**Hand-over after customer visit: six-axis motion platform**

The customer builds single-seat driving and flight simulators and small test rigs. They need a floor-standing Stewart platform, electrically driven, to move seat and rider. They would take 50 a year.

**Payload.** 300 kg, centre of gravity up to 400 mm above the table and 50 mm off its axis. Seat frames fit in a 700 mm circle and bolt down with six M8 screws, evenly spaced on a 600 mm circle.

**Motion from mid height, one axis at a time.**
- Surge ±135 mm, sway ±130 mm, heave ±80 mm
- Roll and pitch ±18°, yaw ±25°
- Heave speed 0.25 m/s; short accelerations of 0.3 g

Riders combine moves, and the table may stand still for minutes in a combined pose.

**Room.**
- Table top no higher than 850 mm when parked, so that people can climb on
- Machine and moving table within 1.4 × 1.4 m, cords aside
- At most 250 kg without payload, for their hoist
- Indoors on a concrete floor, which may be drilled; no oil may drip on it

**Supply and control.** Single-phase 230 V on a 32 A circuit. Poses come from their host computer by Ethernet.

**Safety.** The table must not sink when power fails. Operator, rider and an opened gate must each be able to stop it, and one fault must not defeat the stop. Nobody may have to reach under the table to restart it.

**Service.** Greasing and changing drive electronics must be possible with the seat left on.

**Cost.** Parts and labour should stay under €9,000 a machine.

**About us.** We are a machine shop with a small fitting team. There is no money for moulds or dies, and one fitter with a hoist must be able to build a machine.

**Design reasoning**

## What six legs must reach and carry

Lower pivots stand 508 mm out and 136 mm apart in pairs; upper ones 260 mm out and 112 mm apart, turned by 60°. Parked, a leg is 686 mm long and leans 31°.

From mid height, 85 mm up, the moves ask for these leg lengths:

| Move | Shortest, mm | Longest, mm |
|---|---|---|
| Heave ±80 | 691 | 832 |
| Surge or sway, up to 135 | 708 | 831 |
| Roll or pitch ±18° | 691 | 834 |
| Yaw ±25° | 723 | 820 |

A leg of 681 to 841 mm, used to 5 mm short of each end, covers them all. That is 160 mm of stroke.

With payload and table central, a parked leg carries (300 + 48) × 9.81 / (6 × 0.857) = 664 N. The offset, tilt and combined poses raise this. My estimates, still to be tested, are 1,710 N at the end of a single move, 2,310 N in combined poses 15 mm short of the stops, 3,030 N at 5 mm short, and 4,300 N for a moment at 0.3 g.

## Choices that set the layout

| Choice | Alternative | Why it loses |
|---|---|---|
| Motor in line under the barrel | Motor beside it, with a belt | The in-line leg already parks the table at 770 mm; belts, pulleys and tensioners for six legs only add cost |
| 4 mm screw lead | 5 mm | 2π × 1.91 × 0.9 / 0.005 = 2,160 N, below 2,310 N |
| 600 W motor | 400 W, 1.27 N m | 1,800 N at 4 mm lead |
| Ground ball screw | Rolled, 3,100 rpm | 207 mm/s; heave at 0.25 m/s needs 226 mm/s in the leg |
| Universal joints, no key | Ball joints | The rod would turn with the screw unless the barrel had a key |
| Anchored feet | Free-standing | Swayed 130 mm, with the payload 50 mm off centre, it tips about the feet's middles at (300 × 110 + 48 × 160 + 180 × 290) / (300 × 1,255 + 48 × 850) = 0.22 g, below 0.3 g. At 0.3 g the far foot's M12 anchor holds (0.3 × 417,300 − 92,880) × 9.81 / 870 = 364 N; sound concrete gives it several kN |
| 10 mm base and table | 15 mm | Adds 57 kg to an estimated 228 kg, over the hoist's limit |

## Thrust, speed and holding

The motor gives 1.91 N m, so by its rating a leg holds 2π × 1.91 × 0.9 / 0.004 = 2,700 N lastingly; how warm the motor gets standing still under that load must be measured. The drive limits the peak to 4.8 N m for the 5 N m coupling, which makes 6,780 N. At 3,750 rpm the leg moves at 250 mm/s. A 3.2 N m brake holds 2π × 3.2 / 0.004 = 5,030 N, since a ball screw runs back by itself.

Two 7201 angular contact bearings take the thrust. It then passes round the motor through six posts to a tail plate, 1,130 N each at peak. The motor carries no thrust, and can be cabled between the posts.

The motor is 167 mm long behind its flange and ends 2 mm above the tail plate. To win that room, its flange sits 39 mm deep in its housing and the fork screws are sunk.

## Joints that stop the rod from spinning

Each joint is a shaft in two 32005 taper roller bearings, with a cross pin through its eye. The two joints hold the rod against the screw's torque. A little spin remains when the pose changes; it moves the nut by 4 mm a turn, and the controller corrects it.

At 4,300 N the 19 mm neck sees 4,300 × 27 / 673 = 172 MPa, hence 42CrMo4. The upper shaft's 25 mm journal sees 4,300 × 60 / 1,534 = 168 MPa at a root radius of only 0.6 mm; its fatigue strength with that notch has to be worked out before release. Upper blocks stand 50 mm from their pivots, the lower ones 36 mm, because the rod leans up to 34° toward the upper block.

## Ends of stroke, and grease in place of oil

Rubber buffers, 10 mm thick, end the stroke both ways. Two bands guide the piston and a dry bush guides the rod. With the table parked, the ball nut's nipple faces a plugged port in the barrel, so a leg is greased with the seat on. No oil is used.

## Console, current and stop circuit

The drives stand in the middle of the base, under a roof hatch, and lift straight out. Six drives at rated power would take 6 × 6 = 36 A. The controller therefore holds the motors together to 2.4 kW: 24 A, and 0.8 A for the 24 V supply.

The stop circuit has two separate channels through a remote lead with the operator's stop, the rider's stop and the gate switch. Reset comes only by that lead. Unplugged, the machine does not run.

The panel lies under the table, so it holds only the mains inlet and the network socket. A start button there would have to be reached after every power cut, a breaker after every trip, and a stop button after every press, to turn it free. The start button is therefore at the operator's station, without a lamp, on the last two of the remote lead's eight contacts, and the breaker is in a box at the supply end of the mains cord, clear of the table. The panel needs no stop button, since the operator's stop opens the same two channels. Station and box stand apart from the machine and are not modelled.

Each motor's two leads are each tied to a post and hang in a free loop to split glands, which let a made-up lead through with its plug. None of the machine's own cables goes to the table.

## Pieces without moulds or dies

| Pieces | Material | Process | What it asks of the shape |
|---|---|---|---|
| Base, table, pads | S235 | Laser, drill, tap, ream | Flat plate; dowels place the pads for welding |
| Pivot blocks, forks | C45 | Mill, bore | Straight slots and bores |
| Tail plates | C45 | Turn, drill | Round, one thickness |
| Pivot shafts | 42CrMo4 | Turn, mill the eye | Round bar with two flats |
| Fork pins | 100Cr6 | Turn, harden, grind | Cylinder with two circlip grooves |
| Posts, tie rods | Stainless 303 | Turn | Bar with threaded ends |
| Housings, front cap, piston | 6061-T6 | Turn, drill | Steps about one axis |
| Barrel | 6063-T6 tube | Turn, tap | Plain ends on spigots |
| Rod | C45 tube | Turn, chrome, grind | Threads below the ground diameter |
| Console | DC01 | Laser, bend, weld | Walls bent from strips |

Motors, drives, ball screws, bearings, seals, switchgear and feet are bought.

## Building and servicing it

Drives and wiring go on the open base first, then the hood. Legs are built on the bench. Each lower block drops on two dowels and takes four screws. The table hangs from the hoist while one leg after another is swung up to it. A hole in the bearing housing reaches the coupling's upper screw, so a motor comes out with the barrel on.

## Check against the brief

| Target | Verdict |
|---|---|
| 300 kg, 400 mm up, 50 mm off | To be tested; estimated 1,710 N a leg in single moves, against 2,700 N |
| Moves | Met; legs stay between 691 and 834 mm, limits 686 and 836 mm |
| Standing in combined poses | To be tested; to stay within 2,700 N the controller trims 4 mm of stroke in three of the 64 extreme poses |
| Heave 0.25 m/s | Met; 0.276 m/s at the top, where it is slowest |
| 0.3 g | To be tested; estimated 4,300 N against 6,780 N |
| Parked height 850 mm | Met, 770 mm |
| 1.4 × 1.4 m | Met in single moves; base 1.25 × 1.09 m, 1.17 m deep with the table swayed. Not shown for combined poses: the table edge's farthest reach must be calculated from the leg limits |
| 250 kg | To be weighed; estimated 228 kg |
| Seat frame | Met; 800 mm table, six M8 on 600 mm |
| 230 V, 32 A | Met; 24.8 A under the controller's limit |
| Ethernet poses | To be tested with the controller board's software |
| No sinking | To be tested; brake 5,030 N, estimated worst load 4,300 N |
| Stops and restart | Stops to be tested with single faults; restart is met, from the operator's station after a stop or a power cut, and after a trip once the breaker is closed at the supply end of the mains cord, clear of the table |
| No oil; service with seat on | Met; grease only, through the barrel's port; a 150 mm drive has 440 mm between hatch opening and parked table |
| €9,000 | Not costed; direct drive, six equal legs and no form tools serve it. Part prices at 50 a year and the shop's and fitters' hours must be added up before the price is fixed |
| One fitter with a hoist | To be tested on the first build |

I accept these trade-offs:
- The motor has only 2 mm behind it. Its length and its strong brake must both be written on the order.
- The screw has 0.05 mm of play, so that its nut can follow the rod's guides.
- At full stroke the rod is guided over only 61 mm.
- Lasting thrust falls to about 2,160 N at top speed.
- The 25 A breaker leaves almost nothing above 24.8 A. This one stays open: if the breaker carries less when warm in its box, the controller's 2.4 kW limit must come down.

design.py (build123d, millimetres) builds the pieces and their assembly, and ends with product, the parts list, where each made piece names the folder of its shop programs. Its other words: bodies: what moves as one, the first standing still; joins: how the copies of a body hold; joints: a tree, each at 0 in the pose drawn; stops: copies that meet at the end of a range; loops: pins that close a linkage; couples: gears, screws, belts and cables; cables: drawn only; order: each copy with the way it comes from, and how far; show: about six seconds of the product at work; carries: the load of its use; yearly: how many are made in a year; spec: the ratings, loads, sizes and flows of such a product; drives: what moves each axis; tools: tool points with their payload. Part 1 of 3:

FILE: design.py
"""Six-axis Stewart motion platform, 300 kg class.

Six in-line servo cylinders stand between twelve universal joints. The rods have no key: the two
joints of a leg hold its rod against the screw's torque, and the little spin that a pose asks for
takes place in the ball nut. The drives stand in a six-sided console in the middle of the base,
and are reached through its roof hatch and its control panel.

From mid stroke the table moves 135 in surge, 130 in sway, 80 in heave, 18 degrees in roll and pitch
and 25 in yaw, each way and one at a time, with every piston 5 or more off its buffers. The buffers
are the only end stops: at every set of six strokes, right up to them, all twelve joints have angle
to spare and the brakes hold the table. It carries 300 kg whose centre of gravity lies up to 400 above
the table and 50 off its axis.

The machine runs only when it is anchored to the floor through its three hollow feet (loose, it would
tip at 0.2 g), and when the remote lead is plugged in at the back of the console. That lead carries both
stop channels through the operator's stop button, the rider's and the gate's switch, and it carries the
start signal and the only reset that gives the drives their power. The breaker sits at the supply end of the
mains cord, so nobody reaches under the table to stop or restart the machine.
"""
import math
from collections import namedtuple

from build123d import *


# ---- Layout
PAIRS = (210, 330, 90)  # bearings of the lower pairs; the upper pairs lie between them
LOW_REACH, LOW_SPREAD = 508, 68  # a lower pivot: out from the centre, and to the side
HIGH_REACH, HIGH_SPREAD = 260, 56  # an upper pivot
BASE_TOP, TABLE_TOP = 100, 770
SHORTEST_LEG, STROKE, OVERTRAVEL = 681, 160, 5  # pivot to pivot; buffer to buffer; the controller stops short of each, and parks at the lower limit
PAYLOAD_KG = 300

# ---- Base and table
BASE_T, BASE_REACH, BASE_HALF_SIDE, BASE_CORNER_R = 10, 635, 160, 20
PALLET_D, PALLET_REACH, PALLET_SIDE = 14, 333, 157  # for the bolts that hold it on its pallet
FOOT_REACH, FOOT_D, FOOT_H, FOOT_M, FOOT_PITCH, FOOT_STUD, FOOT_FLATS = 580, 60, 26, 24, 2, 50, 30
ANCHOR_D = 14  # an M12 floor anchor is drilled and set through plate, boss and foot, and clamps all three
FOOT_BOSS_D, FOOT_BOSS_L, FOOT_BOSS_THREAD, FOOT_BOSS_BORE = 40, 40, 28, 25  # the foot sets 10 in and 8 out
FOOT_NUT_FLATS, FOOT_NUT_H = 36, 12  # ISO 4035
TABLE_D, TABLE_T = 800, 10
PAYLOAD_PCD, PAYLOAD_M = 600, 8
PAD_L, PAD_W, PAD_T, PAD_R, PAD_REACH = 116, 260, 12, 20, HIGH_REACH - 100
PAD_PINS, PAD_PIN_HOLE = [(38, -100), (38, 100)], 6.2  # two dowels place a pad on the table for welding

# ---- Pivot block; z runs along its shaft from the front face
BLOCK_GAP, BLOCK_L, BLOCK_W, BLOCK_TOP, BLOCK_EDGE_R, AXIS_H = 36, 88, 58, 29, 10, 30
UPPER_GAP = 50  # an upper block stands further from its pivot, as the rod leans up to 34 degrees toward it
FLANGE_W, FLANGE_T, FLANGE_FROM, FLANGE_R, FLANGE_ROOT_R = 104, 12, 22, 4, 11
BLOCK_M, BLOCK_HOLE, BLOCK_SCREW_SIDE = 8, 9, 39
BLOCK_SCREWS = [(side * BLOCK_SCREW_SIDE, z) for side in (-1, 1) for z in (38, 72)]
DOWEL_D, DOWEL_L, DOWEL_AT = 6, 20, 55
DOWEL_TIGHT, DOWEL_FREE, DOWEL_DRILL = DOWEL_D - 0.01, DOWEL_D + 0.03, DOWEL_D - 0.2  # reamed in the plates and in the block
PAD_DOWEL_IN, TABLE_DOWEL_IN, REAMER_ROOM = 8, 6, 0.5  # blind holes; in the base the dowels are pressed flush with the underside
DOWEL_SLOT_L, DOWEL_SLOT_W = 8, 6.1  # the second dowel only clocks the block
BLOCK_DOWELS = [(side * BLOCK_SCREW_SIDE, DOWEL_AT) for side in (-1, 1)]
TAPER_ID, TAPER_OD, TAPER_T, TAPER_CUP, TAPER_CONE = 25, 47, 15, 11.5, 15  # 32005
BLOCK_BORE = TAPER_OD - 0.04  # holds the cups by a light press
FRONT_CONE, REAR_CUP = 10, 55  # backs of these rings
BORE_CLIP_D, BORE_CLIP_T, BORE_CLIP_SLOT = 49.5, 1.75, 1.85  # DIN 472
BORE_CLIPS = (FRONT_CONE + TAPER_T, REAR_CUP - BORE_CLIP_T)
BORE_GROOVES = (BORE_CLIPS[0] + BORE_CLIP_T - BORE_CLIP_SLOT, BORE_CLIPS[1])
SEAL_AT, SEAL_W = 1, 7
CAP_RIM_D, CAP_RIM_T, CAP_PLUG_L, CAP_HOLLOW_D, CAP_HOLLOW, CAP_PLUG_D = 55, 1.5, 6, 42, 5, BLOCK_BORE + 0.04
CAP_SEAT_D, CAP_GAP = 49.5, 1.5  # two blades go under the rim and lever the cap off
LEAD_IN = 0.5

# ---- Pivot shaft, fork and pin; z is measured from the pivot
BALL_R, BALL_TIP, EYE_W = 17, 16, 20
NECK_D, NECK_R, NECK_END, COLLAR_D = 19, 4, 27, 32
SHAFT_NUT_D, SHAFT_NUT_H, SHAFT_PITCH = 38, 10.5, 1.5  # GUK M25 x 1.5
SHAFT_THREAD, SHAFT_RELIEF_W, SHAFT_RELIEF_D, SHAFT_ROOT_R, CENTRE_DEPTH = 13, 3, 22.7, 0.6, 3.5
Shaft = namedtuple("Shaft", "gap collar_from collar_end nut_at end")
LOWER_SHAFT, UPPER_SHAFT = (Shaft(gap, NECK_END + cone, gap + FRONT_CONE, gap + REAR_CUP + TAPER_T, gap + REAR_CUP + TAPER_T + SHAFT_THREAD)
                            for gap, cone in ((BLOCK_GAP, 6.5), (UPPER_GAP, 15)))  # 4300 N in the leg bends the neck and the upper journal by 175 MPa at most
PIN_BORE, EYE_BORE, EYE_BUSH_L, EYE_FLANGE_D, EYE_FLANGE_T = 15, 17, 9, 23, 1  # two flanged dry bushes, pressed into the eye
FORK_W, FORK_R, FORK_ROOT_R, FORK_LEAD_IN = 44, 17, 6.5, 0.8
FORK_GAP = EYE_W + 2 * EYE_FLANGE_T + 0.15
TAIL_THROAT, ROD_THROAT, ROD_FORK_L = 22, 28, 50
PIN_D, PIN_L, PIN_GROOVE_D, CLIP_T, CLIP_SLOT = PIN_BORE - 0.02, 50, 14.3, 1, 1.1  # f7: it pushes out by hand
PILOT_D, PILOT_H, PILOT_PLAY = 20, 3, 0.05
FORK_SCREWS = [(x, y) for x in (-10, 10) for y in (-16, 16)]
FORK_M, FORK_HOLE, FORK_TAP, FORK_DRILL = 6, 6.6, 12, 16
FORK_HEAD_ROOM, FORK_HEAD_SUNK = 12, 3.7  # low heads, sunk below the tail plate's face to clear the motor

# ---- Cylinder; stations are measured along the leg from the lower pivot
TAIL_AT, POST_AT, MOTOR_AT, HOUSING_AT, BARREL_AT, CAP_AT = 34, 44, 174, 223, 256, 546
TAIL_T, POST_L, MOUNT_L, HOUSING_L, BARREL_L, CAP_T = POST_AT - TAIL_AT, MOTOR_AT - POST_AT, HOUSING_AT - MOTOR_AT, BARREL_AT - HOUSING_AT, CAP_AT - BARREL_AT, 10
LEG_D, LEG_EDGE = 112, 1.5
TIE_PCD, TIE_COUNT, TIE_FIRST, TIE_M, TIE_HOLE = 96, 6, 30, 8, 8.5
POST_D, POST_STUD, POST_RELIEF_D, POST_RELIEF_W = 12, 13, 6.2, 2.5  # the lower end is tapped like the fork, for a low head that swings past the pivot block
POST_FLATS, POST_FLATS_L = 10, 8
TIE_IN, TIE_OUT, TIE_THREAD = 14, 8, 16  # the thread's run-out sets the rod's depth
TIE_TAP, TIE_DRILL = 16, 20  # in both faces of the motor housing, for posts and tie rods
TIE_L = TIE_IN + HOUSING_L + BARREL_L + CAP_T + TIE_OUT
BARREL_OD, BARREL_ID, SPIGOT_PLAY = 76, 70, 0.2
MOTOR_SQUARE, MOTOR_CORNER_R, MOTOR_FLANGE, MOTOR_PILOT, MOTOR_PCD, MOTOR_SHAFT_D, MOTOR_SHAFT_L = 60, 6, 7, 50, 70, 14, 30  # 60 mm servo frame
MOTOR_L = 167  # behind the flange's face: 600 W, with brake and multi-turn encoder
MOTOR_M, MOTOR_POCKET_D, MOTOR_SUNK = 5, 81, 39  # the motor's flange sits deep in its housing
MOTOR_FACE = MOTOR_AT + MOTOR_SUNK
MOTOR_SEAMS, ROTOR_D, ROTOR_ENDS, SHAFT_TAIL = (-14, -88, -127), 34, (-80, -20), -122  # end shield, brake and encoder cover, from the flange
RATING_W, RATING_L, RATING_T, RATING_AT = 24, 66, 0.4, -100  # the motor's rating plate
MOTOR_PLUGS, SOCKET_H, PLUG_W, PLUG_H, PLUG_OUTLET = (-69, -137), 12, 14, 17, 15  # power and encoder, from the flange; angled plugs
POWER_NOSE, ENCODER_NOSE, NOSE_H, NOSE_PLAY = (10, 16), 11, 7, 0.1  # one is oblong and one round, and neither plug goes over the other's
MOTOR_LEAD_D, ENCODER_LEAD_D, STRAP_W, STRAP_T = 7, 6, 4.8, 1.3  # each lead is tied to the post beside its plug
COUPLING_D, COUPLING_L, COUPLING_AT, HUB_L = 34, 32, MOTOR_FACE + 10, 11
HUB_SCREW_SIDE, HUB_SCREW_SEAT, HUB_SCREWS, KEY_HOLE = 11.5, -4, (HUB_L / 2, COUPLING_L - HUB_L / 2), 8
KEY_HOLE_AT = COUPLING_AT + HUB_SCREWS[1] - HOUSING_AT
THRUST_ID, THRUST_OD, THRUST_W, THRUST_SEAT = 12, 32, 10, 43  # 7201, its seat above the housing's face
HOUSING_PILOT, HOUSING_SPIGOT, CAVITY_D, CAVITY_TOP, LIP_D = 3, 39, 42, 39, 27
RING_M, RING_H, RING_ID, RING_PINS, RING_PIN_D, RING_PIN_DEPTH = 36, 8.5, 26, 31, 2.5, 4
RING_FLOOR, RING_RELIEF_D, RING_RELIEF_W = THRUST_SEAT + 2 * THRUST_W - 0.5, 36.4, 2
SCREW_NUT_D, SCREW_NUT_H = 21, 7.6  # GUK M12 x 1
SCREW_AT = HOUSING_AT + THRUST_SEAT + 2 * THRUST_W
SCREW_D, SCREW_LEAD, SCREW_L, JOURNAL_L, JOURNAL_THREAD, END_D, DRIVE_END_L, TIP_L = 16, 4, 245, 30, 9.5, 10, 12, 11
SCREW_KEY, SCREW_KEY_DEPTH = 5, 7  # a hexagon key in the drive end holds the screw while a tube spanner sets its lock nut
NUT_D, NUT_L, NUT_FLANGE_D, NUT_FLANGE_T, NUT_FLATS, NUT_PCD = 28, 40, 48, 10, 40, 38  # DIN 69051 nut
NUT_ANGLES, NUT_M, NUT_TAP, NUT_DRILL = (0, 45, 135, 180, 225, 315), 5, 12, 15
BUFFER_OD, BUFFER_ID, BUFFER_T = 68, 48, 10  # 90 Shore A
PISTON_D, PISTON_L, SKIRT_D, SKIRT_L, NUT_ROOM = 69, 60, 50, 14, 45  # the skirt stands past the low heads of the nut's screws, which lie over the buffer's hole
BAND_ID, BAND_W, BAND_SLOT, BAND_GROOVES = 67, 9.7, 10, (24, 46)  # neither band reaches the grease port, and the upper one covers the set screw
AIR_D, AIR_PCD = 8, 44
NIPPLE_M, NIPPLE_L, NIPPLE_AT, NOZZLE_HOLE = 6, 5.5, SKIRT_L - NUT_FLANGE_T / 2, 8  # the ball nut is greased through barrel and skirt when the table is parked
PORT_M, PORT_PITCH, PORT_PLUG_L, PORT_TURN = 10, 1, 2.8, 120  # the plugged port in the barrel lies midway between two tie rods
BUSH_ID, BUSH_OD, BUSH_L, CAP_LIP_D, WIPER_OD, WIPER_SEAT, VENT_D = 25, 28, 15, 26, 33, 5, 3  # ISO 3547 bush
ROD_D = BUSH_ID - 0.06  # f7 once it is chromed
ROD_ID, ROD_M, ROD_PITCH, ROD_STUB, ROD_RELIEF_D, ROD_RELIEF_W = 17, 22, 1.5, 15, 19.8, 3  # eight turns are stronger than the tube's neck
JAM_FLATS, JAM_H, JAM_FREE = 32, 11, 4  # DIN 439; the rod turns in its fork, half a turn either way, until the nipple faces the port, and this nut locks it there
ROD_NOSE, ROD_RUN_OUT = JAM_FREE + JAM_H + ROD_STUB, 1.5  # the upper thread runs out and has no relief
ROD_FLATS, ROD_FLATS_L, ROD_FLATS_AT = 22, 12, 10  # from the upper shoulder
ROD_VENT_D, ROD_VENT_AT = 2.5, 32  # in the rod fork
ROD_TAP, ROD_DRILL, LOCK_M, LOCK_AT = 16.5, 19.5, 6, 9  # socket in the rod fork; the piston's set screw, from the rod's shoulder
PISTON_LOW = BARREL_AT + HOUSING_SPIGOT + BUFFER_T
PORT_AT = PISTON_LOW + OVERTRAVEL + NIPPLE_AT - BARREL_AT
ROD_L = SHORTEST_LEG - ROD_FORK_L - JAM_H - JAM_FREE - PISTON_LOW - PISTON_L
GUIDE_OD, GUIDE_ID, GUIDE_L, TIP_SEAT, TIP_GROOVE_D = 16.7, 10.1, 7.9, 8, 9.6
CAP_SPIGOT = CAP_AT - (PISTON_LOW + PISTON_L + STROKE + BUFFER_T)

# ---- Console; heights are measured from the base
HOOD_T, HOOD_BEND_R, HOOD_H, WALL_H, SEAM, BEND_RELIEF = 1.5, 1.5, 220, 150, 0.7, 3
PANEL_HALF, WALL_REACH, ROOF_REACH = 145, 278, 168
PANELS = FAN_SIDE, INLET_SIDE, FRONT = 30, 150, 270  # bearings of the three rectangular ones of the six sloping panels
COVER_T, COVER_R, COVER_EDGE = 2, 4, 2  # control panel and roof hatch; how far they stop short of the hood's edges
OPENING_L, OPENING_W, OPENING_AT, PANEL_SCREWS = 240, 100, 59, [(x, y) for x in (-132, 132) for y in (20, 110)]
HATCH_RIM, HATCH_SCREW_IN, HATCH_SCREW_SIDE = 19, 10, 110
BUTTON_HOLE = 22.3  # IEC 60947-5-1; panel places are across, and up from its lower edge
NETWORK_AT, MAINS_AT = (30, 25), (85, 25)
LEGENDS, LEGEND_L, LEGEND_W, PLATE_T, PLATE_R = [(30, 51), (85, 51)], 42, 14, 0.8, 2
NAME_L, NAME_W, NAME_AT = 250, 68, 82
M4_HOLE, M5_HOLE, CLINCH_HOLE = 4.5, 5.5, 5.4
NOTCH_W, NOTCH_H, NOTCH_R, HOOD_SCREW_SIDE = 216, 48, 6, 128
FAN_AT, FAN_SQUARE, FAN_T, FAN_PITCH = 85, 80, 25, 71.5
LOUVRE_W, LOUVRE_PITCH, FAN_LOUVRES, INLET_L, INLET_COUNT = 5, 9, (36, 54, 64, 70, 72, 70, 64, 54, 36), 80, 21
REMOTE_AT, REMOTE_HOLE = (100, 40), 16.2  # the remote lead's socket, beside the fan
WALL_EARTH, PANEL_EARTH, HATCH_EARTH, STUD_HOLE, LUG_T, TOOTHED_T = (0, 100), (-2, 100), (90, 80), 5, 0.8, 0.6
GLAND_PLATE_T, GLAND_PLATE_W, GLAND_PLATE_H, GLAND_PLATE_FOOT, GLAND_PLATE_PLAY = 2, 290, 56, 34, 0.1
GLAND_SIDES, GLAND_H, GLAND_PLATE_SCREWS = (-86, -42, 42, 86), 28, [(-22, -122), (-22, 122)]
GLAND_M, GLAND_HOLE, GLAND_FLATS, GLAND_NUT_H = 25, 25.3, 30, 3.5  # split glands: a made-up lead's motor plug passes the nut and the hole
GLAND_PLATE_SLOT = 9.5  # sets the plate against the welded wall

# ---- Inside the console
RAIL_W, RAIL_H, RAIL_L, RAIL_Y, RAIL_SCREW = 35, 7.5, 200, -102, 92  # EN 60715
DRIVE_W, DRIVE_L, DRIVE_H, DRIVE_LUG, DRIVE_SCREW = 40, 170, 150, 4, 80
DRIVES = [(-75, 48), (-125, -40), (125, -40), (75, 48), (25, 48), (-25, 48)]  # in the order of the legs; each lifts straight out through the hatch
DRIVE_PORTS = {"mains": (-9, -60, 14, 22), "brake": (10, -66, 12, 10), "24 V": (10, -53, 12, 10), "torque off": (0, -41, 24, 8), "bus": (0, -27, 30, 14),
               "motor": (0, 2, 16, 30), "encoder": (0, 36, 14, 16)}  # place, size
Unit = namedtuple("Unit", "x wide long shoulder nose high ways tiers", defaults=[1])
SUPPLY, CONTACTOR, RELAY = Unit(-60, 40, 125, 106, 95, 116, 4), Unit(-12, 45, 77, 62, 45, 86, 4), Unit(26, 22.5, 99, 85, 60, 110, 4, 2)
TERMINALS = Unit(69, 56, 56, 38, 20, 42, 8)
FILTER_AT, FILTER_SCREW, FILTER_LUG, FILTER_TERMINAL, FILTER_TERMINAL_H = (-65, -215), 37, 2, 29, 30
BOARD_AT, BOARD_L, BOARD_W, BOARD_T, BOARD_R, BOARD_HOLE, STANDOFF_H = (62, -215), 110, 76, 1.6, 3, 4.3, 10
BOARD_SCREWS = [(x, y) for x in (-49, 49) for y in (-32, 32)]
BOARD_PORTS = {"24 V": (-30, 32), "start": (-14, 32), "relay": (2, 32), "bus": (24, 32), "network": (42, -6), "channel 1": (-6, -32), "channel 2": (6, -32)}
BOARD_PITCH = 5.08  # of its terminals
EARTH_SCREWS = [(132, -162), (132, -142)]

# ---- Socket and plug of the remote lead, IEC 61076-2-101 M12 A with 8 pins
REMOTE_SPOTS = [(-1.206, 2.472), (-2.684, 0.599), (-2.141, -1.725), (0.014, -2.75), (2.159, -1.704), (2.678, 0.625), (1.181, 2.484), (0, 0)]  # contacts' places, x and y
REMOTE_PIND = 0.8  # pin diameter of the plug
REMOTE_KEYS = [90]
REMOTE_RIBS = []
REMOTE_KEYW = 0.9
REMOTE_MATE = 12  # inner thread, which takes the screw of a cable plug with pins, pitch 1 mm
REMOTE_CORE = 8.4  # insert diameter
REMOTE_DEEP = 9  # depth of the room for the plug
REMOTE_THREAD = 16  # thread in the panel
REMOTE_FACE = 4  # front end above the seat
REMOTE_TAIL = 15  # housing behind the seat
REMOTE_CUP = 4  # length of the solder ends
REMOTE_L = 23  # length overall
REMOTE_FLANGE = 20  # flange diameter
REMOTE_FZ = 0  # where the flange begins
REMOTE_FT = 4  # flange thickness
REMOTE_NUT = 19  # nut across flats
REMOTE_NZ = -5  # where the nut begins
REMOTE_NUTT = 3  # nut thickness
REMOTE_PLUG_SPOTS = REMOTE_SPOTS
REMOTE_PLUG_PIND = 0.8  # pin diameter
REMOTE_PLUG_THREAD = 12  # ring's outside thread, pitch 1 mm; a plug with pins screws into its socket
REMOTE_PLUG_REACH = 8.5  # thread length
REMOTE_PLUG_RINGD = 20  # grip diameter of the ring
REMOTE_PLUG_RINGL = 14  # ring length
REMOTE_PLUG_CUPD = 10  # diameter of the cup round the pins
REMOTE_PLUG_CORE = 8.7  # bore of the cup
REMOTE_PLUG_BODY = 19  # body diameter
REMOTE_PLUG_TURN = 26  # from the front end to the bend
REMOTE_PLUG_ANGLE = 0  # bend
REMOTE_PLUG_ARM = 29  # from the bend to the cable's end
REMOTE_PLUG_CABLE = 6.5  # thickest cable

TAP_DRILL = {4: 3.3, 5: 4.2, 6: 5, 8: 6.8, PORT_M: PORT_M - PORT_PITCH, ROD_M: ROD_M - ROD_PITCH, FOOT_M: FOOT_M - FOOT_PITCH}
UP, DOWN = (Align.CENTER, Align.CENTER, Align.MIN), (Align.CENTER, Align.CENTER, Align.MAX)
CUT = Mode.SUBTRACT


# ---------------------------------------------------------------- Geometry worked out from the sizes

def about(bearing, x, y=0, z=0):
    """A point turned about the upright axis."""
    return Vector(x, y, z).rotate(Axis.Z, bearing)


def flat(point):
    return point.X, point.Y


def circle_of(diameter, angles):
    return [flat(about(angle, diameter / 2)) for angle in angles]


def frame(origin, z, x):
    return Location(Plane(origin, x_dir=x, z_dir=z))


TIES = circle_of(TIE_PCD, range(TIE_FIRST, 360, 360 // TIE_COUNT))
MOTOR_SCREWS = circle_of(MOTOR_PCD, range(45, 360, 90))
NUT_SCREWS = circle_of(NUT_PCD, NUT_ANGLES)
AIR_HOLES = circle_of(AIR_PCD, (90, 270))
RING_HOLES = circle_of(RING_PINS, (0, 180))
TIED_POST = about(180 - TIE_FIRST, TIE_PCD / 2)
LEAD_REACH = POST_D / 2 + STRAP_T + MOTOR_LEAD_D / 2 - TIED_POST.X  # from the leg's axis to a lead where it crosses the post
VENT_AT = (-AIR_PCD / 2, 0)
PAYLOAD_HOLES = circle_of(PAYLOAD_PCD, range(0, 360, 60))
PAD_HOLES, PAD_DOWELS = ([(HIGH_REACH - UPPER_GAP - z - PAD_REACH, side * HIGH_SPREAD + x) for side in (-1, 1) for x, z in places] for places in (BLOCK_SCREWS, BLOCK_DOWELS))
BASE_HOLES, BASE_DOWELS = ([flat(about(a, LOW_REACH + BLOCK_GAP + z, side * LOW_SPREAD + x)) for a in PAIRS for side in (-1, 1) for x, z in places]
                           for places in (BLOCK_SCREWS, BLOCK_DOWELS))
BASE_CORNERS = [flat(about(a, BASE_REACH, side * BASE_HALF_SIDE)) for a in PAIRS for side in (-1, 1)]
TABLE_DOWELS = [flat(about(a + 60, PAD_REACH + x, y)) for a in PAIRS for x, y in PAD_PINS]
PALLET_HOLES = [flat(about(a, PALLET_REACH, PALLET_SIDE)) for a in PAIRS]
FEET = circle_of(2 * FOOT_REACH, PAIRS)

Side = namedtuple("Side", "roof wall wall_half slope length back bend_half top_half foot_half")


def hood_side(roof, wall, roof_half, wall_half):
    """One side of the hood. back: how far the roof's bend is set back; the halves are half widths of that bend and of the slope's two ends."""
    run, rise = wall - roof, HOOD_H - WALL_H
    slope, length = math.degrees(math.atan2(rise, run)), math.hypot(run, rise)
    back, flare = (HOOD_BEND_R + HOOD_T) * math.tan(math.radians(slope / 2)), (wall_half - roof_half) / length
    top_half, foot_half = (roof_half + flare * down - SEAM * math.hypot(1, flare) for down in (back, length))
    return Side(roof, wall, wall_half, slope, length, back, roof_half - BEND_RELIEF, top_half, foot_half)


ROOF_CORNER, WALL_CORNER = about(-60, ROOF_REACH, PANEL_HALF), about(-60, WALL_REACH, PANEL_HALF)
SIDES = {a: hood_side(ROOF_REACH, WALL_REACH, PANEL_HALF, PANEL_HALF) for a in (FRONT, FAN_SIDE, INLET_SIDE)}
SIDES |= {a: hood_side(ROOF_CORNER.X, WALL_CORNER.X, -ROOF_CORNER.Y, -WALL_CORNER.Y) for a in PAIRS}
WALL_TOP = WALL_H - HOOD_T * math.cos(math.radians(SIDES[FRONT].slope))
FRONT_WALLS, REAR_WALLS = (FRONT - 60, FRONT, FRONT + 60), (FAN_SIDE, FAN_SIDE + 60, INLET_SIDE)
GLAND_PLATE_REACH = WALL_CORNER.X - HOOD_T - GLAND_PLATE_PLAY


def wall_plane(bearing):
    """The outside of a wall: x across, y up from the base."""
    return Plane(about(bearing, SIDES[bearing].wall), x_dir=about(bearing, 0, 1), z_dir=about(bearing, 1))


def slope_plane(bearing):
    """The outside of a slope: x across, y up from its lower edge."""
    lean = math.radians(SIDES[bearing].slope)
    return Plane(about(bearing, SIDES[bearing].wall, 0, WALL_H), x_dir=about(bearing, 0, 1), z_dir=about(bearing, math.sin(lean), 0, math.cos(lean)))


def terminal_at(unit, row, k):
    """The k-th terminal on a unit's front (-1) or rear (1) shoulder; the outer tier is counted first."""
    tier, way = divmod(k, unit.ways)
    return (way + 0.5 - unit.ways / 2) * unit.wide / unit.ways, row * (unit.long - (tier + 0.5) * (unit.long - unit.nose) / unit.tiers) / 2


HATCH_SCREWS = [flat(about(a, ROOF_REACH - HATCH_SCREW_IN, side * HATCH_SCREW_SIDE)) for a in PANELS for side in (-1, 1)]
FAN_SCREWS = [(x * FAN_PITCH / 2, FAN_AT + y * FAN_PITCH / 2) for x in (-1, 1) for y in (-1, 1)]
HOOD_SCREWS = [(side * HOOD_SCREW_SIDE, GLAND_H) for side in (-1, 1)]
LOUVRES = {side: [((k - (len(lengths) - 1) / 2) * LOUVRE_PITCH, length) for k, length in enumerate(lengths)]
           for side, lengths in ((FAN_SIDE, FAN_LOUVRES), (INLET_SIDE, [INLET_L] * INLET_COUNT))}
DRIVE_SCREWS = [(x, y + side * DRIVE_SCREW) for x, y in DRIVES for side in (-1, 1)]
RAIL_SCREWS = [(side * RAIL_SCREW, RAIL_Y) for side in (-1, 1)]
FILTER_SCREWS = [(FILTER_AT[0] + side * FILTER_SCREW, FILTER_AT[1]) for side in (-1, 1)]
PLATE_SCREWS = [flat(about(a, GLAND_PLATE_REACH + x, y)) for a in PAIRS for x, y in GLAND_PLATE_SCREWS]
STANDOFFS = [(BOARD_AT[0] + x, BOARD_AT[1] + y) for x, y in BOARD_SCREWS]
BASE_TAPS = {BLOCK_M: BASE_HOLES, 5: DRIVE_SCREWS + RAIL_SCREWS + FILTER_SCREWS + PLATE_SCREWS + EARTH_SCREWS, 4: STANDOFFS}

Pivot = namedtuple("Pivot", "at roll pitch block shaft nut pin")
Leg = namedtuple("Leg", "low high along length out barrel tube rod")


def pivot(at, roll, off_plate, along, size):
    """A universal joint: its shaft rolls in the block, and the leg pitches on the pin."""
    pitch = along.cross(roll).normalized()
    shaft = frame(at, roll, pitch.cross(roll))
    return Pivot(at, roll, pitch, frame(at + roll * size.gap, roll, off_plate.cross(roll)), shaft, shaft * Pos(0, 0, size.nut_at), frame(at, pitch, roll))


def leg(bearing, side):
    """barrel: frame at the lower pivot; tube: the same, with x toward the grease port; rod: frame at the piston's lower face; out: how far the rod stands out of its lowest place."""
    start = about(bearing, LOW_REACH, side * LOW_SPREAD, BASE_TOP + AXIS_H)
    end = about(bearing + 60 * side, HIGH_REACH, -side * HIGH_SPREAD, TABLE_TOP - TABLE_T - PAD_T - AXIS_H)
    along, length = (end - start).normalized(), (end - start).length
    low = pivot(start, about(bearing, 1), Vector(0, 0, 1), along, LOWER_SHAFT)
    high = pivot(end, about(bearing + 60 * side, -1), Vector(0, 0, -1), along, UPPER_SHAFT)
    out, barrel = length - SHORTEST_LEG, frame(start, along, low.pitch.cross(along))
    return Leg(low, high, along, length, out, barrel, barrel * Rot(0, 0, -side * PORT_TURN), frame(start + along * (PISTON_LOW + out), along, high.pitch.cross(along)))


LEGS = [leg(bearing, side) for bearing in PAIRS for side in (-1, 1)]
PIVOTS = [each.low for each in LEGS] + [each.high for each in LEGS]


# ---------------------------------------------------------------- Features

def boss(d, z0, z1, mode=Mode.ADD):
    with Locations((0, 0, z0)):
        Cylinder(d / 2, z1 - z0, align=UP, mode=mode)


def bore(d, z0, z1):
    boss(d, z0, z1, CUT)


def slab(x, y, z0, z1, at=((0, 0),), mode=Mode.ADD):
    with Locations(*[(a, b, z0) for a, b in at]):
        Box(x, y, z1 - z0, align=UP, mode=mode)


def section(*points):
    """Half a section through the z axis, from diameters and heights."""
    with BuildSketch(Plane.XZ) as half:
        Polygon(*[(d / 2, z) for d, z in points], align=None)
    return half.sketch


def ring(inner, outer, z0, z1, mode=Mode.ADD):
    revolve(section((inner, z0), (outer, z0), (outer, z1), (inner, z1)), Axis.Z, mode=mode)


def rims(part, *which):
    """The round edges about the z axis that have these diameters and heights."""
    return [edge for edge in part.edges().filter_by(GeomType.CIRCLE) for d, z in which
            if abs(edge.radius - d / 2) < 1e-4 and (edge.arc_center - Vector(0, 0, z)).length < 1e-4]


def holes(d, places, plane=Plane.XY):
    with Locations(plane), Locations(*places):
        Hole(d / 2)


def blind_taps(m, places, plane, tapped, drilled):
    """Tapped holes into the face whose outside is the plane's +z."""
    core = TAP_DRILL[m] / 2
    with Locations(plane), Locations(*places):
        Cylinder(m / 2, tapped, align=DOWN, mode=CUT)
        Cylinder(core, drilled, align=DOWN, mode=CUT)
        with Locations((0, 0, -drilled)):
            Cone(0, core, core * math.tan(math.radians(20)), align=DOWN, mode=CUT)


def countersinks(d, places, plane=Plane.XY):
    """Lead-ins at holes in a face, whichever side of the plane the metal lies on."""
    with Locations(plane), Locations(*places), Locations(Rot(), Rot(180, 0, 0)):
        Cone(d / 2 + LEAD_IN, d / 2 - LEAD_IN, 2 * LEAD_IN, align=UP, mode=CUT)


def dowel_seats(places, depth):
    """Blind reamed holes, up from the face z = 0."""
    with Locations(*places):
        Cylinder(DOWEL_TIGHT / 2, depth, align=UP, mode=CUT)
        Cylinder(DOWEL_DRILL / 2, depth + REAMER_ROOM, align=UP, mode=CUT)
        with Locations((0, 0, depth + REAMER_ROOM)):
            Cone(DOWEL_DRILL / 2, 0, DOWEL_DRILL / 2 * math.tan(math.radians(31)), align=UP, mode=CUT)
    countersinks(DOWEL_TIGHT, places)


def underside(z):
    return Plane((0, 0, z), x_dir=(1, 0, 0), z_dir=(0, 0, -1))


def hexagon(flats, z0, z1, mode=Mode.ADD):
    with BuildSketch(Plane.XY.offset(z0)) as outline:
        RegularPolygon(flats / 2, 6, major_radius=False)
    extrude(outline.sketch, z1 - z0, mode=mode)


def roof_outline(inset):
    with BuildSketch() as outline:
        half = PANEL_HALF - inset * math.tan(math.radians(30))
        Polygon(*[flat(about(a, ROOF_REACH - inset, way * half)) for a in PANELS for way in (-1, 1)], align=None)
        fillet(outline.vertices(), COVER_R)
    return outline.sketch


def bend_zone(plane, half, angle):
    """A bend of the hood, from the sheet's edge that lies on the plane under y = 0."""
    with BuildSketch(plane) as edge:
        Rectangle(2 * half, HOOD_T, align=(Align.CENTER, Align.MAX))
    revolve(edge.sketch, Axis(plane.from_local_coords((0, -HOOD_T - HOOD_BEND_R, 0)), plane.x_dir), angle)


# ---------------------------------------------------------------- Base and table

def make_base_plate():
    with BuildPart() as base:
        with BuildSketch() as outline:
            Polygon(*BASE_CORNERS, align=None)
            fillet(outline.vertices(), BASE_CORNER_R)
        extrude(amount=BASE_T)
        holes(PALLET_D, PALLET_HOLES)
        holes(ANCHOR_D, FEET)
        holes(DOWEL_TIGHT, BASE_DOWELS)
        countersinks(DOWEL_TIGHT, BASE_DOWELS, Plane.XY.offset(BASE_T))
        for m, places in BASE_TAPS.items():
            holes(m, places)
    return base.part


def make_foot_boss():
    with BuildPart() as socket:
        ring(FOOT_M, FOOT_BOSS_D, 0, FOOT_BOSS_L)
        bore(FOOT_BOSS_BORE, FOOT_BOSS_THREAD, FOOT_BOSS_L)
        chamfer(rims(socket, (FOOT_BOSS_D, 0)), 2 * LEAD_IN)
    return socket.part


def make_table():
    with BuildPart() as table:
        boss(TABLE_D, 0, TABLE_T)
        holes(PAYLOAD_M, PAYLOAD_HOLES)
        dowel_seats(TABLE_DOWELS, TABLE_DOWEL_IN)
    return table.part


def make_table_pad():
    with BuildPart() as pad:
        with BuildSketch():
            RectangleRounded(PAD_L, PAD_W, PAD_R)
        extrude(amount=PAD_T)
        holes(BLOCK_M, PAD_HOLES)
        holes(PAD_PIN_HOLE, PAD_PINS)
        dowel_seats(PAD_DOWELS, PAD_DOWEL_IN)
    return pad.part


# ---------------------------------------------------------------- Universal joints

def make_pivot_block():
    seat = Plane((0, -AXIS_H, 0), x_dir=(-1, 0, 0), z_dir=(0, 1, 0))
    with BuildPart() as block:
        with BuildSketch(seat) as foot:
            Rectangle(BLOCK_W, BLOCK_L, align=(Align.CENTER, Align.MIN))
            with Locations((0, FLANGE_FROM)):
                Rectangle(FLANGE_W, BLOCK_L - FLANGE_FROM, align=(Align.CENTER, Align.MIN))
            fillet([v for v in foot.vertices() if abs(abs(v.X) - BLOCK_W / 2) < 0.1 and abs(v.Y - FLANGE_FROM) < 0.1], FLANGE_ROOT_R)
            fillet([v for v in foot.vertices() if abs(v.X) > FLANGE_W / 2 - 0.1], FLANGE_R)
        extrude(amount=FLANGE_T)
        with BuildSketch() as body:
            with Locations((0, -AXIS_H)):
                Rectangle(BLOCK_W, AXIS_H + BLOCK_TOP, align=(Align.CENTER, Align.MIN))
            fillet(body.vertices().group_by(Axis.Y)[-1], BLOCK_EDGE_R)
        extrude(amount=BLOCK_L)
        holes(BLOCK_HOLE, BLOCK_SCREWS, seat)
        holes(DOWEL_FREE, BLOCK_DOWELS[:1], seat)
        countersinks(DOWEL_FREE, BLOCK_DOWELS[:1], seat)
        with BuildSketch(seat), Locations(BLOCK_DOWELS[1]):
            SlotOverall(DOWEL_SLOT_L, DOWEL_SLOT_W)
        extrude(amount=FLANGE_T, mode=CUT)
        bore(BLOCK_BORE, 0, BLOCK_L)
        chamfer(rims(block, (BLOCK_BORE, 0), (BLOCK_BORE, BLOCK_L)), LEAD_IN)
        for z in BORE_GROOVES:
            bore(BORE_CLIP_D, z, z + BORE_CLIP_SLOT)
    return block.part


def pivot_shaft(size):
    with BuildPart() as shaft:
        Sphere(BALL_R)
        bore(2 * BALL_R, -2 * BALL_R, -BALL_TIP)
        boss(NECK_D, 0, NECK_END)
        fillet(rims(shaft, (NECK_D, math.sqrt(BALL_R**2 - NECK_D**2 / 4))), NECK_R)
        with Locations((0, 0, NECK_END)):
            Cone(NECK_D / 2, COLLAR_D / 2, size.collar_from - NECK_END, align=UP)
        fillet(rims(shaft, (NECK_D, NECK_END)), NECK_R)
        boss(COLLAR_D, size.collar_from, size.collar_end)
        boss(TAPER_ID, size.collar_end, size.end)
        fillet(rims(shaft, (TAPER_ID, size.collar_end)), SHAFT_ROOT_R)
        chamfer(rims(shaft, (COLLAR_D, size.collar_end), (TAPER_ID, size.end)), 2 * LEAD_IN)
        ring(SHAFT_RELIEF_D, COLLAR_D, size.nut_at - SHAFT_RELIEF_W, size.nut_at, CUT)
        with Locations((0, 0, size.end)):
            Cone(0, CENTRE_DEPTH * math.tan(math.radians(30)), CENTRE_DEPTH, align=DOWN, mode=CUT)
        slab(3 * BALL_R, BALL_R, -BALL_R, NECK_END - NECK_R, [(0, side * (EYE_W + BALL_R) / 2) for side in (-1, 1)], CUT)
        holes(EYE_BORE, [(0, 0)], Plane.XZ)
        chamfer([e for e in shaft.edges().filter_by(GeomType.CIRCLE) if abs(e.radius - EYE_BORE / 2) < 1e-4 and abs(e.arc_center.Y) > 1], 2 * LEAD_IN)
    return shaft.part


def make_pivot_shaft():
    return pivot_shaft(LOWER_SHAFT)


def make_upper_pivot_shaft():
    return pivot_shaft(UPPER_SHAFT)


def make_block_cap():
    with BuildPart() as cap:
        boss(CAP_RIM_D, CAP_GAP, CAP_GAP + CAP_RIM_T)
        boss(CAP_SEAT_D, 0, CAP_GAP)
        boss(CAP_PLUG_D, -CAP_PLUG_L, 0)
        bore(CAP_HOLLOW_D, -CAP_PLUG_L, CAP_HOLLOW - CAP_PLUG_L)
        chamfer(rims(cap, (CAP_RIM_D, CAP_GAP + CAP_RIM_T), (CAP_PLUG_D, -CAP_PLUG_L)), LEAD_IN)
    return cap.part


def make_fork_pin():
    with BuildPart() as pin:
        boss(PIN_D, -PIN_L / 2, PIN_L / 2)
        chamfer(pin.edges().filter_by(GeomType.CIRCLE), LEAD_IN)
        for z in (-FORK_W / 2 - CLIP_SLOT, FORK_W / 2):
            ring(PIN_GROOVE_D, 2 * PIN_D, z, z + CLIP_SLOT, CUT)
    return pin.part


def fork_head(length, throat):
    """Two ears about the pin, which lies along y; the shank runs to z = length, and the eye comes in from +x."""
    with BuildPart() as head:
        with BuildSketch(Plane.XZ):
            Circle(FORK_R)
            Rectangle(2 * FORK_R, length, align=(Align.CENTER, Align.MIN))
            Circle(PIN_BORE / 2, mode=CUT)
        extrude(amount=FORK_W / 2, both=True)
        chamfer([e for e in head.edges().filter_by(GeomType.CIRCLE) if abs(e.radius - PIN_BORE / 2) < 1e-4], LEAD_IN)
        with BuildSketch(Plane.YZ.offset(FORK_R - FORK_LEAD_IN)) as slot, Locations((0, throat)):
            RectangleRounded(FORK_GAP, throat + 2 * FORK_R, FORK_ROOT_R, align=(Align.CENTER, Align.MAX))
        extrude(slot.sketch, -2 * FORK_R, mode=CUT)
        extrude(slot.sketch, 2 * FORK_LEAD_IN, taper=-45, mode=CUT)
    return head.part


def make_tail_fork():
    with BuildPart() as fork:
        add(fork_head(TAIL_AT, TAIL_THROAT))
        boss(PILOT_D - PILOT_PLAY, TAIL_AT, TAIL_AT + PILOT_H)
        chamfer(rims(fork, (PILOT_D - PILOT_PLAY, TAIL_AT + PILOT_H)), LEAD_IN)
        blind_taps(FORK_M, FORK_SCREWS, Plane.XY.offset(TAIL_AT), FORK_TAP, FORK_DRILL)
    return fork.part


def make_rod_fork():
    with BuildPart() as fork:
        add(fork_head(ROD_FORK_L, ROD_THROAT))
        bore(ROD_M, ROD_FORK_L - ROD_TAP, ROD_FORK_L)
        bore(TAP_DRILL[ROD_M], ROD_FORK_L - ROD_DRILL, ROD_FORK_L)
        with Locations(Plane.YZ), Locations((0, ROD_VENT_AT)):
            Cylinder(ROD_VENT_D / 2, FORK_W, align=UP, mode=CUT)
    return fork.part


# ---------------------------------------------------------------- Cylinder

def make_tail_plate():
    with BuildPart() as plate:
        ring(PILOT_D, LEG_D, 0, TAIL_T)
        chamfer(plate.edges().filter_by(GeomType.CIRCLE), LEAD_IN)
        holes(FORK_HOLE, TIES)
        with Locations(Plane.XY.offset(TAIL_T)), Locations(*FORK_SCREWS):
            CounterBoreHole(FORK_HOLE / 2, FORK_HEAD_ROOM / 2, FORK_HEAD_SUNK)
    return plate.part


def make_post():
    with BuildPart() as post:
        boss(POST_D, 0, POST_L)
        boss(TIE_M, POST_L, POST_L + POST_STUD)
        chamfer(rims(post, (TIE_M, POST_L + POST_STUD)), 2 * LEAD_IN)
        ring(POST_RELIEF_D, POST_D, POST_L, POST_L + POST_RELIEF_W, CUT)
        blind_taps(FORK_M, [(0, 0)], underside(0), FORK_TAP, FORK_DRILL)
        slab(POST_D, POST_D, 0, POST_FLATS_L, [(0, side * (POST_FLATS + POST_D) / 2) for side in (-1, 1)], CUT)
    return post.part


def make_motor_housing():
    with BuildPart() as housing:
        ring(MOTOR_PILOT, LEG_D, 0, MOUNT_L)
        bore(MOTOR_POCKET_D, 0, MOTOR_SUNK)
        chamfer(rims(housing, (LEG_D, 0), (LEG_D, MOUNT_L)), LEG_EDGE)
        chamfer(rims(housing, (MOTOR_POCKET_D, 0), (MOTOR_PILOT, MOTOR_SUNK), (MOTOR_PILOT, MOUNT_L)), LEAD_IN)
        for face in (underside(0), Plane.XY.offset(MOUNT_L)):
            blind_taps(TIE_M, TIES, face, TIE_TAP, TIE_DRILL)
        holes(MOTOR_M, MOTOR_SCREWS)
    return housing.part


def make_bearing_housing():
    top = HOUSING_L + HOUSING_SPIGOT
    with BuildPart() as housing:
        boss(LEG_D, 0, HOUSING_L)
        boss(MOTOR_PILOT - PILOT_PLAY, -HOUSING_PILOT, 0)
        boss(BARREL_ID - SPIGOT_PLAY, HOUSING_L, top)
        bore(CAVITY_D, -HOUSING_PILOT, CAVITY_TOP)
        bore(LIP_D, CAVITY_TOP, THRUST_SEAT)
        bore(THRUST_OD, THRUST_SEAT, RING_FLOOR)
        bore(RING_RELIEF_D, RING_FLOOR, RING_FLOOR + RING_RELIEF_W)
        bore(RING_M, RING_FLOOR, top)
        chamfer(rims(housing, (LEG_D, 0), (LEG_D, HOUSING_L)), LEG_EDGE)
        chamfer(rims(housing, (MOTOR_PILOT - PILOT_PLAY, -HOUSING_PILOT), (BARREL_ID - SPIGOT_PLAY, top), (THRUST_OD, RING_FLOOR)), LEAD_IN)
        holes(TIE_HOLE, TIES)
        with Locations(Plane.YZ), Locations((HUB_SCREW_SIDE, KEY_HOLE_AT)):  # lets a hexagon key reach the coupling's upper screw
            Cylinder(KEY_HOLE / 2, LEG_D, align=DOWN, mode=CUT)
    return housing.part


def make_bearing_ring():
    with BuildPart() as retainer:
        ring(RING_ID, RING_M, 0, RING_H)
        chamfer(rims(retainer, (RING_M, 0), (RING_M, RING_H)), LEAD_IN)
        with Locations(*[(x, y, RING_H) for x, y in RING_HOLES]):
            Hole(RING_PIN_D / 2, RING_PIN_DEPTH)
    return retainer.part


def make_barrel():
    with BuildPart() as barrel:
        ring(BARREL_ID, BARREL_OD, 0, BARREL_L)
        chamfer(rims(barrel, (BARREL_ID, 0), (BARREL_ID, BARREL_L)), LEAD_IN)
        with Locations(Plane.YZ), Locations((0, PORT_AT)):
            Cylinder(PORT_M / 2, BARREL_OD, align=UP, mode=CUT)
    return barrel.part


def make_tie_rod():
    with BuildPart() as rod:
        boss(TIE_M, 0, TIE_L)
        chamfer(rod.edges().filter_by(GeomType.CIRCLE), 2 * LEAD_IN)
    return rod.part


def make_front_cap():
    with BuildPart() as cap:
        boss(LEG_D, 0, CAP_T)
        boss(BARREL_ID - SPIGOT_PLAY, -CAP_SPIGOT, 0)
        bore(CAP_LIP_D, -CAP_SPIGOT, CAP_T)
        bore(BUSH_OD, -CAP_SPIGOT, BUSH_L - CAP_SPIGOT)
        bore(WIPER_OD, CAP_T - WIPER_SEAT, CAP_T)
        chamfer(rims(cap, (LEG_D, CAP_T)), LEG_EDGE)
        chamfer(rims(cap, (LEG_D, 0), (BARREL_ID - SPIGOT_PLAY, -CAP_SPIGOT), (BUSH_OD, -CAP_SPIGOT), (WIPER_OD, CAP_T)), LEAD_IN)
        holes(TIE_HOLE, TIES)
        holes(VENT_D, [VENT_AT])
    return cap.part

def make_piston():
    with BuildPart() as piston:
        ring(ROD_M, PISTON_D, 0, PISTON_L)
        bore(SKIRT_D, 0, SKIRT_L)
        bore(NUT_D, SKIRT_L, NUT_ROOM)
        chamfer(rims(piston, (PISTON_D, 0), (PISTON_D, PISTON_L), (NUT_D, SKIRT_L)), LEAD_IN)
        for z in BAND_GROOVES:
            ring(BAND_ID, BARREL_OD, z, z + BAND_SLOT, CUT)
        blind_taps(NUT_M, NUT_SCREWS, underside(SKIRT_L), NUT_TAP, NUT_DRILL)
        holes(AIR_D, AIR_HOLES)
        with Locations(Plane.YZ), Locations((0, PISTON_L - LOCK_AT)):
            Cylinder(LOCK_M / 2, PISTON_D, align=UP, mode=CUT)
        with Locations(Plane.ZX), Locations((NIPPLE_AT, 0)):
            Cylinder(NOZZLE_HOLE / 2, PISTON_D, align=UP, mode=CUT)
    return piston.part


def make_rod():
    with BuildPart() as rod:
        boss(ROD_D, 0, ROD_L)
        boss(ROD_M, -ROD_STUB, ROD_L + ROD_NOSE)
        bore(ROD_ID, -ROD_STUB, ROD_L + ROD_NOSE)
        chamfer(rims(rod, (ROD_M, -ROD_STUB), (ROD_M, ROD_L + ROD_NOSE)), 2 * LEAD_IN)
        chamfer(rims(rod, (ROD_D, 0), (ROD_D, ROD_L)), LEAD_IN)
        ring(ROD_RELIEF_D, ROD_D, -ROD_RELIEF_W, 0, CUT)
        with Locations(*[(0, side * (ROD_FLATS + ROD_D) / 2, ROD_L - ROD_FLATS_AT) for side in (-1, 1)]):
            Box(ROD_D, ROD_D, ROD_FLATS_L, mode=CUT)
    return rod.part


def make_tip_guide():
    with BuildPart() as guide:
        ring(GUIDE_ID, GUIDE_OD, 0, GUIDE_L)
        chamfer(rims(guide, (GUIDE_OD, GUIDE_L)), 2 * LEAD_IN)
    return guide.part


def make_buffer():
    with BuildPart() as buffer:
        ring(BUFFER_ID, BUFFER_OD, 0, BUFFER_T)
    return buffer.part


# ---------------------------------------------------------------- Console

def make_hood_top():
    """A six-sided roof with six sloping flaps, open under the hatch and the control panel."""
    with BuildPart() as top:
        with BuildSketch(Plane.XY.offset(HOOD_H)):
            Polygon(*[flat(about(a, side.roof - side.back, way * side.bend_half)) for a, side in sorted(SIDES.items()) for way in (-1, 1)], align=None)
            add(roof_outline(HATCH_RIM), mode=CUT)
            with Locations(*HATCH_SCREWS):
                Circle(CLINCH_HOLE / 2, mode=CUT)
        extrude(amount=-HOOD_T)
        for a, side in SIDES.items():
            slope, start = slope_plane(a), side.length - side.back
            bend_zone(Plane(slope.from_local_coords((0, start, 0)), slope.x_dir, -slope.y_dir), side.bend_half, -side.slope)
            with BuildSketch(slope):
                Polygon((-side.foot_half, 0), (side.foot_half, 0), (side.top_half, start), (-side.top_half, start), align=None)
                if a == FRONT:
                    with Locations((0, OPENING_AT)):
                        RectangleRounded(OPENING_L, OPENING_W, COVER_R, mode=CUT)
                    with Locations(*PANEL_SCREWS):
                        Circle(CLINCH_HOLE / 2, mode=CUT)
            extrude(amount=-HOOD_T)
    return top.part


def make_control_panel():
    with BuildPart() as panel:
        with BuildSketch():
            with Locations((0, SIDES[FRONT].length / 2)):
                RectangleRounded(2 * (PANEL_HALF - COVER_EDGE), SIDES[FRONT].length - 2 * COVER_EDGE, COVER_R)
        extrude(amount=COVER_T)
        holes(BUTTON_HOLE, [NETWORK_AT, MAINS_AT])
        holes(M4_HOLE, PANEL_SCREWS)
        holes(STUD_HOLE, [PANEL_EARTH])
    return panel.part


def make_roof_hatch():
    with BuildPart() as hatch:
        extrude(roof_outline(COVER_EDGE), COVER_T)
        holes(M4_HOLE, HATCH_SCREWS)
        holes(STUD_HOLE, [HATCH_EARTH])
    return hatch.part


def wall_strip(bearings):
    """Three walls bent from one strip, with their openings."""
    mitre = HOOD_T * math.tan(math.radians(30))

    def corner(a, way, inside, short):
        return about(a, SIDES[a].wall - inside * HOOD_T, way * (SIDES[a].wall_half - short * mitre))

    ends = list(zip((bearings[0], bearings[1], bearings[1], bearings[2]), (-1, -1, 1, 1)))
    outer, inner = [corner(a, way, False, a != bearings[1]) for a, way in ends], [corner(a, way, True, True) for a, way in ends]
    with BuildPart() as strip:
        with BuildSketch() as plan:
            Polygon(*map(flat, outer + inner[::-1]), align=None)
            for points, radius in ((outer, HOOD_BEND_R + HOOD_T), (inner, HOOD_BEND_R)):
                fillet([plan.vertices().sort_by_distance(point)[0] for point in points[1:3]], radius)
        extrude(amount=WALL_TOP)
        for a in [a for a in bearings if a != FRONT]:
            with BuildSketch(wall_plane(a)):
                for x, length in LOUVRES.get(a, []):
                    with Locations((x, FAN_AT)):
                        SlotOverall(length, LOUVRE_W, rotation=90)
                if a == FAN_SIDE:
                    with Locations(*FAN_SCREWS):
                        Circle(M4_HOLE / 2)
                    with Locations(REMOTE_AT):
                        Circle(REMOTE_HOLE / 2)
                if a in PAIRS:
                    RectangleRounded(NOTCH_W, 2 * NOTCH_H, NOTCH_R)
                    with Locations(*HOOD_SCREWS):
                        Circle(M5_HOLE / 2)
                if a == PAIRS[-1]:
                    with Locations(WALL_EARTH):
                        Circle(STUD_HOLE / 2)
            extrude(amount=-HOOD_T, mode=CUT)
    return strip.part


def make_front_wall():
    return wall_strip(FRONT_WALLS)


def make_rear_wall():
    return wall_strip(REAR_WALLS)


def make_gland_plate():
    t = GLAND_PLATE_T
    with BuildPart() as plate:
        with BuildSketch(Plane.XZ) as profile:
            Polygon((0, 0), (0, GLAND_PLATE_H), (-t, GLAND_PLATE_H), (-t, t), (-GLAND_PLATE_FOOT, t), (-GLAND_PLATE_FOOT, 0), align=None)
            fillet(profile.vertices().sort_by_distance((0, 0, 0))[0], 2 * t)
            fillet(profile.vertices().sort_by_distance((-t, t, 0))[0], t)
        extrude(amount=GLAND_PLATE_W / 2, both=True)
        holes(GLAND_HOLE, [(y, GLAND_H) for y in GLAND_SIDES], Plane.YZ)
        holes(CLINCH_HOLE, HOOD_SCREWS, Plane.YZ)
        with BuildSketch(), Locations(*GLAND_PLATE_SCREWS):
            SlotOverall(GLAND_PLATE_SLOT, M5_HOLE)
        extrude(amount=t, mode=CUT)
    return plate.part


def make_name_plate():
    with BuildPart() as plate:
        with BuildSketch():
            RectangleRounded(NAME_L, NAME_W, PLATE_R)
        extrude(amount=PLATE_T)
    return plate.part


def make_legend_plate():
    with BuildPart() as plate:
        with BuildSketch():
            RectangleRounded(LEGEND_L, LEGEND_W, PLATE_R)
        extrude(amount=PLATE_T)
    return plate.part


def make_controller_board():
    with BuildPart() as board:
        with BuildSketch():
            RectangleRounded(BOARD_L, BOARD_W, BOARD_R)
        extrude(amount=BOARD_T)
        holes(BOARD_HOLE, BOARD_SCREWS)
    return board.part


# ---------------------------------------------------------------- Bought fasteners

CAP_HEADS = {4: (7, 3), 5: (8.5, 4), 6: (10, 5), 8: (13, 6)}  # ISO 4762: head, key
BUTTON_HEADS = {4: (7.6, 2.2, 2.5), 5: (9.5, 2.75, 3), 6: (10.5, 3.3, 4)}  # ISO 7380: head, its height, key
NUT_SIZES = {4: (7, 3.2), 5: (8, 4.7)}  # ISO 4032: flats, height


def make_cap_screw(m, length):
    head, key = CAP_HEADS[m]
    with BuildPart() as screw:
        revolve(section((0, -length), (m - 1.2, -length), (m, 0.6 - length), (m, 0), (head, 0), (head, 0.9 * m), (head - 0.2 * m, m), (0, m)), Axis.Z)
        hexagon(key, 0.45 * m, m, CUT)
    return screw.part


def make_button_screw(length, m=4):
    head, high, key = BUTTON_HEADS[m]
    with BuildPart() as screw:
        revolve(section((0, -length), (m - 1, -length), (m, 0.5 - length), (m, 0), (head, 0), (head, 0.1 * m), (0.82 * head, 0.35 * m), (1.2 * key + 0.4, high), (0, high)), Axis.Z)
        hexagon(key, 0.4 * high, high, CUT)
    return screw.part


def make_set_screw(length):
    with BuildPart() as screw:
        revolve(section((0, -length), (LOCK_M - 1.2, -length), (LOCK_M, 0.6 - length), (LOCK_M, 0), (0, 0)), Axis.Z)
        hexagon(LOCK_M / 2, -3, 0, CUT)
    return screw.part


def make_nut(m, flats, height):
    with BuildPart() as nut:
        edge = min(0.06 * flats, height / 4)
        revolve(section((m, 0), (flats - 0.1, 0), (1.17 * flats, edge), (1.17 * flats, height - edge), (flats - 0.1, height), (m, height)), Axis.Z)
        hexagon(flats, 0, height, Mode.INTERSECT)
    return nut.part


def make_insert_nut(m, height):
    """ISO 10511."""
    flats, body = NUT_SIZES[m]
    with BuildPart() as nut:
        add(make_nut(m, flats, body))
        revolve(section((m, body), (0.94 * flats, body), (0.8 * flats, height), (m, height)), Axis.Z)
    return nut.part


def make_dome_nut():
    """DIN 1587 M8."""
    with BuildPart() as nut:
        boss(12.3, 1, 16)
        fillet(nut.edges().group_by(Axis.Z)[-1], 5.8)
        add(make_nut(TIE_M, 13, 6.4))
        bore(TIE_M, 0, 9.6)
    return nut.part


def make_dowel():
    with BuildPart() as dowel:
        boss(DOWEL_D, 0, DOWEL_L)
        chamfer(dowel.edges().filter_by(GeomType.CIRCLE), 0.6)
    return dowel.part


def make_toothed_washer():
    with BuildPart() as washer:
        ring(5.3, 10, 0, TOOTHED_T)
        with PolarLocations(5, 12):
            Box(2.4, 0.6, 2, mode=CUT)
    return washer.part


def make_clinch_nut():
    with BuildPart() as nut:
        revolve(section((4, -0.9), (CLINCH_HOLE, -0.9), (CLINCH_HOLE, 0), (7.9, 0), (7.9, 2), (4, 2)), Axis.Z)
    return nut.part


def make_earth_stud():
    with BuildPart() as stud:
        boss(STUD_HOLE, 0, 10)
    return stud.part


def make_earth_lug():
    with BuildPart() as lug:
        boss(9.5, 0, LUG_T)
        slab(10, 5, 0, LUG_T, [(7, 0)])
        slab(10, 5, 0, 5, [(15, 0)])
        bore(5.3, 0, LUG_T)
    return lug.part


def make_standoff():
    with BuildPart() as standoff:
        hexagon(7, 0, STANDOFF_H)
        boss(4, -8, 0)
        bore(4, STANDOFF_H - 8, STANDOFF_H)
    return standoff.part


def make_shaft_circlip(groove, back, lug):
    """DIN 471, as it sits in its groove."""
    with BuildPart() as clip:
        with BuildSketch():
            with Locations((0, 0.2 * back)):
                Circle(groove / 2 + 0.8 * back)
            Rectangle(3 * lug - 1, groove / 2 + lug - 0.6, align=(Align.CENTER, Align.MAX))
            Circle(groove / 2, mode=CUT)
            Rectangle(lug - 0.5, groove, align=(Align.CENTER, Align.MAX), mode=CUT)
            with Locations(*[(side * (lug - 0.4), 1.9 - groove / 2 - lug) for side in (-1, 1)]):
                Circle(0.75, mode=CUT)
        extrude(amount=CLIP_T)
    return clip.part


def make_bore_circlip():
    """DIN 472, as it sits in its groove."""
    with BuildPart() as clip:
        with BuildSketch():
            Circle(BORE_CLIP_D / 2)
            with Locations((0, -0.8)):
                Circle(BORE_CLIP_D / 2 - 3.6, mode=CUT)
            with Locations((0, -20.6)):
                Rectangle(17, 4.6)
            Rectangle(7.3, BORE_CLIP_D, align=(Align.CENTER, Align.MAX), mode=CUT)
            with Locations((-6, -20.6), (6, -20.6)):
                Circle(1.25, mode=CUT)
        extrude(amount=BORE_CLIP_T)
    return clip.part


def make_foot():
    with BuildPart() as foot:
        revolve(section((0, 0), (FOOT_D, 0), (FOOT_D, 6), (1.2 * FOOT_FLATS, FOOT_H - 9), (0, FOOT_H - 9)), Axis.Z)
        hexagon(FOOT_FLATS, FOOT_H - 9, FOOT_H)
        boss(FOOT_M, FOOT_H, FOOT_H + FOOT_STUD)
        bore(ANCHOR_D, 0, FOOT_H + FOOT_STUD)
    return foot.part


# ---------------------------------------------------------------- Bought bearings, seals and drive parts

def make_eye_bush():
    with BuildPart() as bush:
        boss(EYE_BORE, EYE_FLANGE_T - EYE_BUSH_L, 0)
        boss(EYE_FLANGE_D, 0, EYE_FLANGE_T)
        bore(PIN_BORE + 0.02, -EYE_BUSH_L, EYE_FLANGE_T)
        chamfer(rims(bush, (EYE_BORE, EYE_FLANGE_T - EYE_BUSH_L), (PIN_BORE + 0.02, EYE_FLANGE_T)), LEAD_IN)
    return bush.part


def make_rod_bush():
    with BuildPart() as bush:
        ring(BUSH_ID + 0.02, BUSH_OD, 0, BUSH_L)
        chamfer(rims(bush, (BUSH_OD, 0), (BUSH_OD, BUSH_L)), LEAD_IN)
    return bush.part


def make_guide_band():
    with BuildPart() as band:
        ring(BAND_ID, BARREL_ID - 0.12, 0, BAND_W)
        slab(10, 2, 0, BAND_W, [(-BAND_ID / 2, 0)], CUT)
    return band.part


def make_taper_cup():
    with BuildPart() as cup:
        revolve(section((37.6, 0), (TAPER_OD - 1, 0), (TAPER_OD, 0.5), (TAPER_OD, TAPER_CUP), (44, TAPER_CUP)), Axis.Z)
    return cup.part
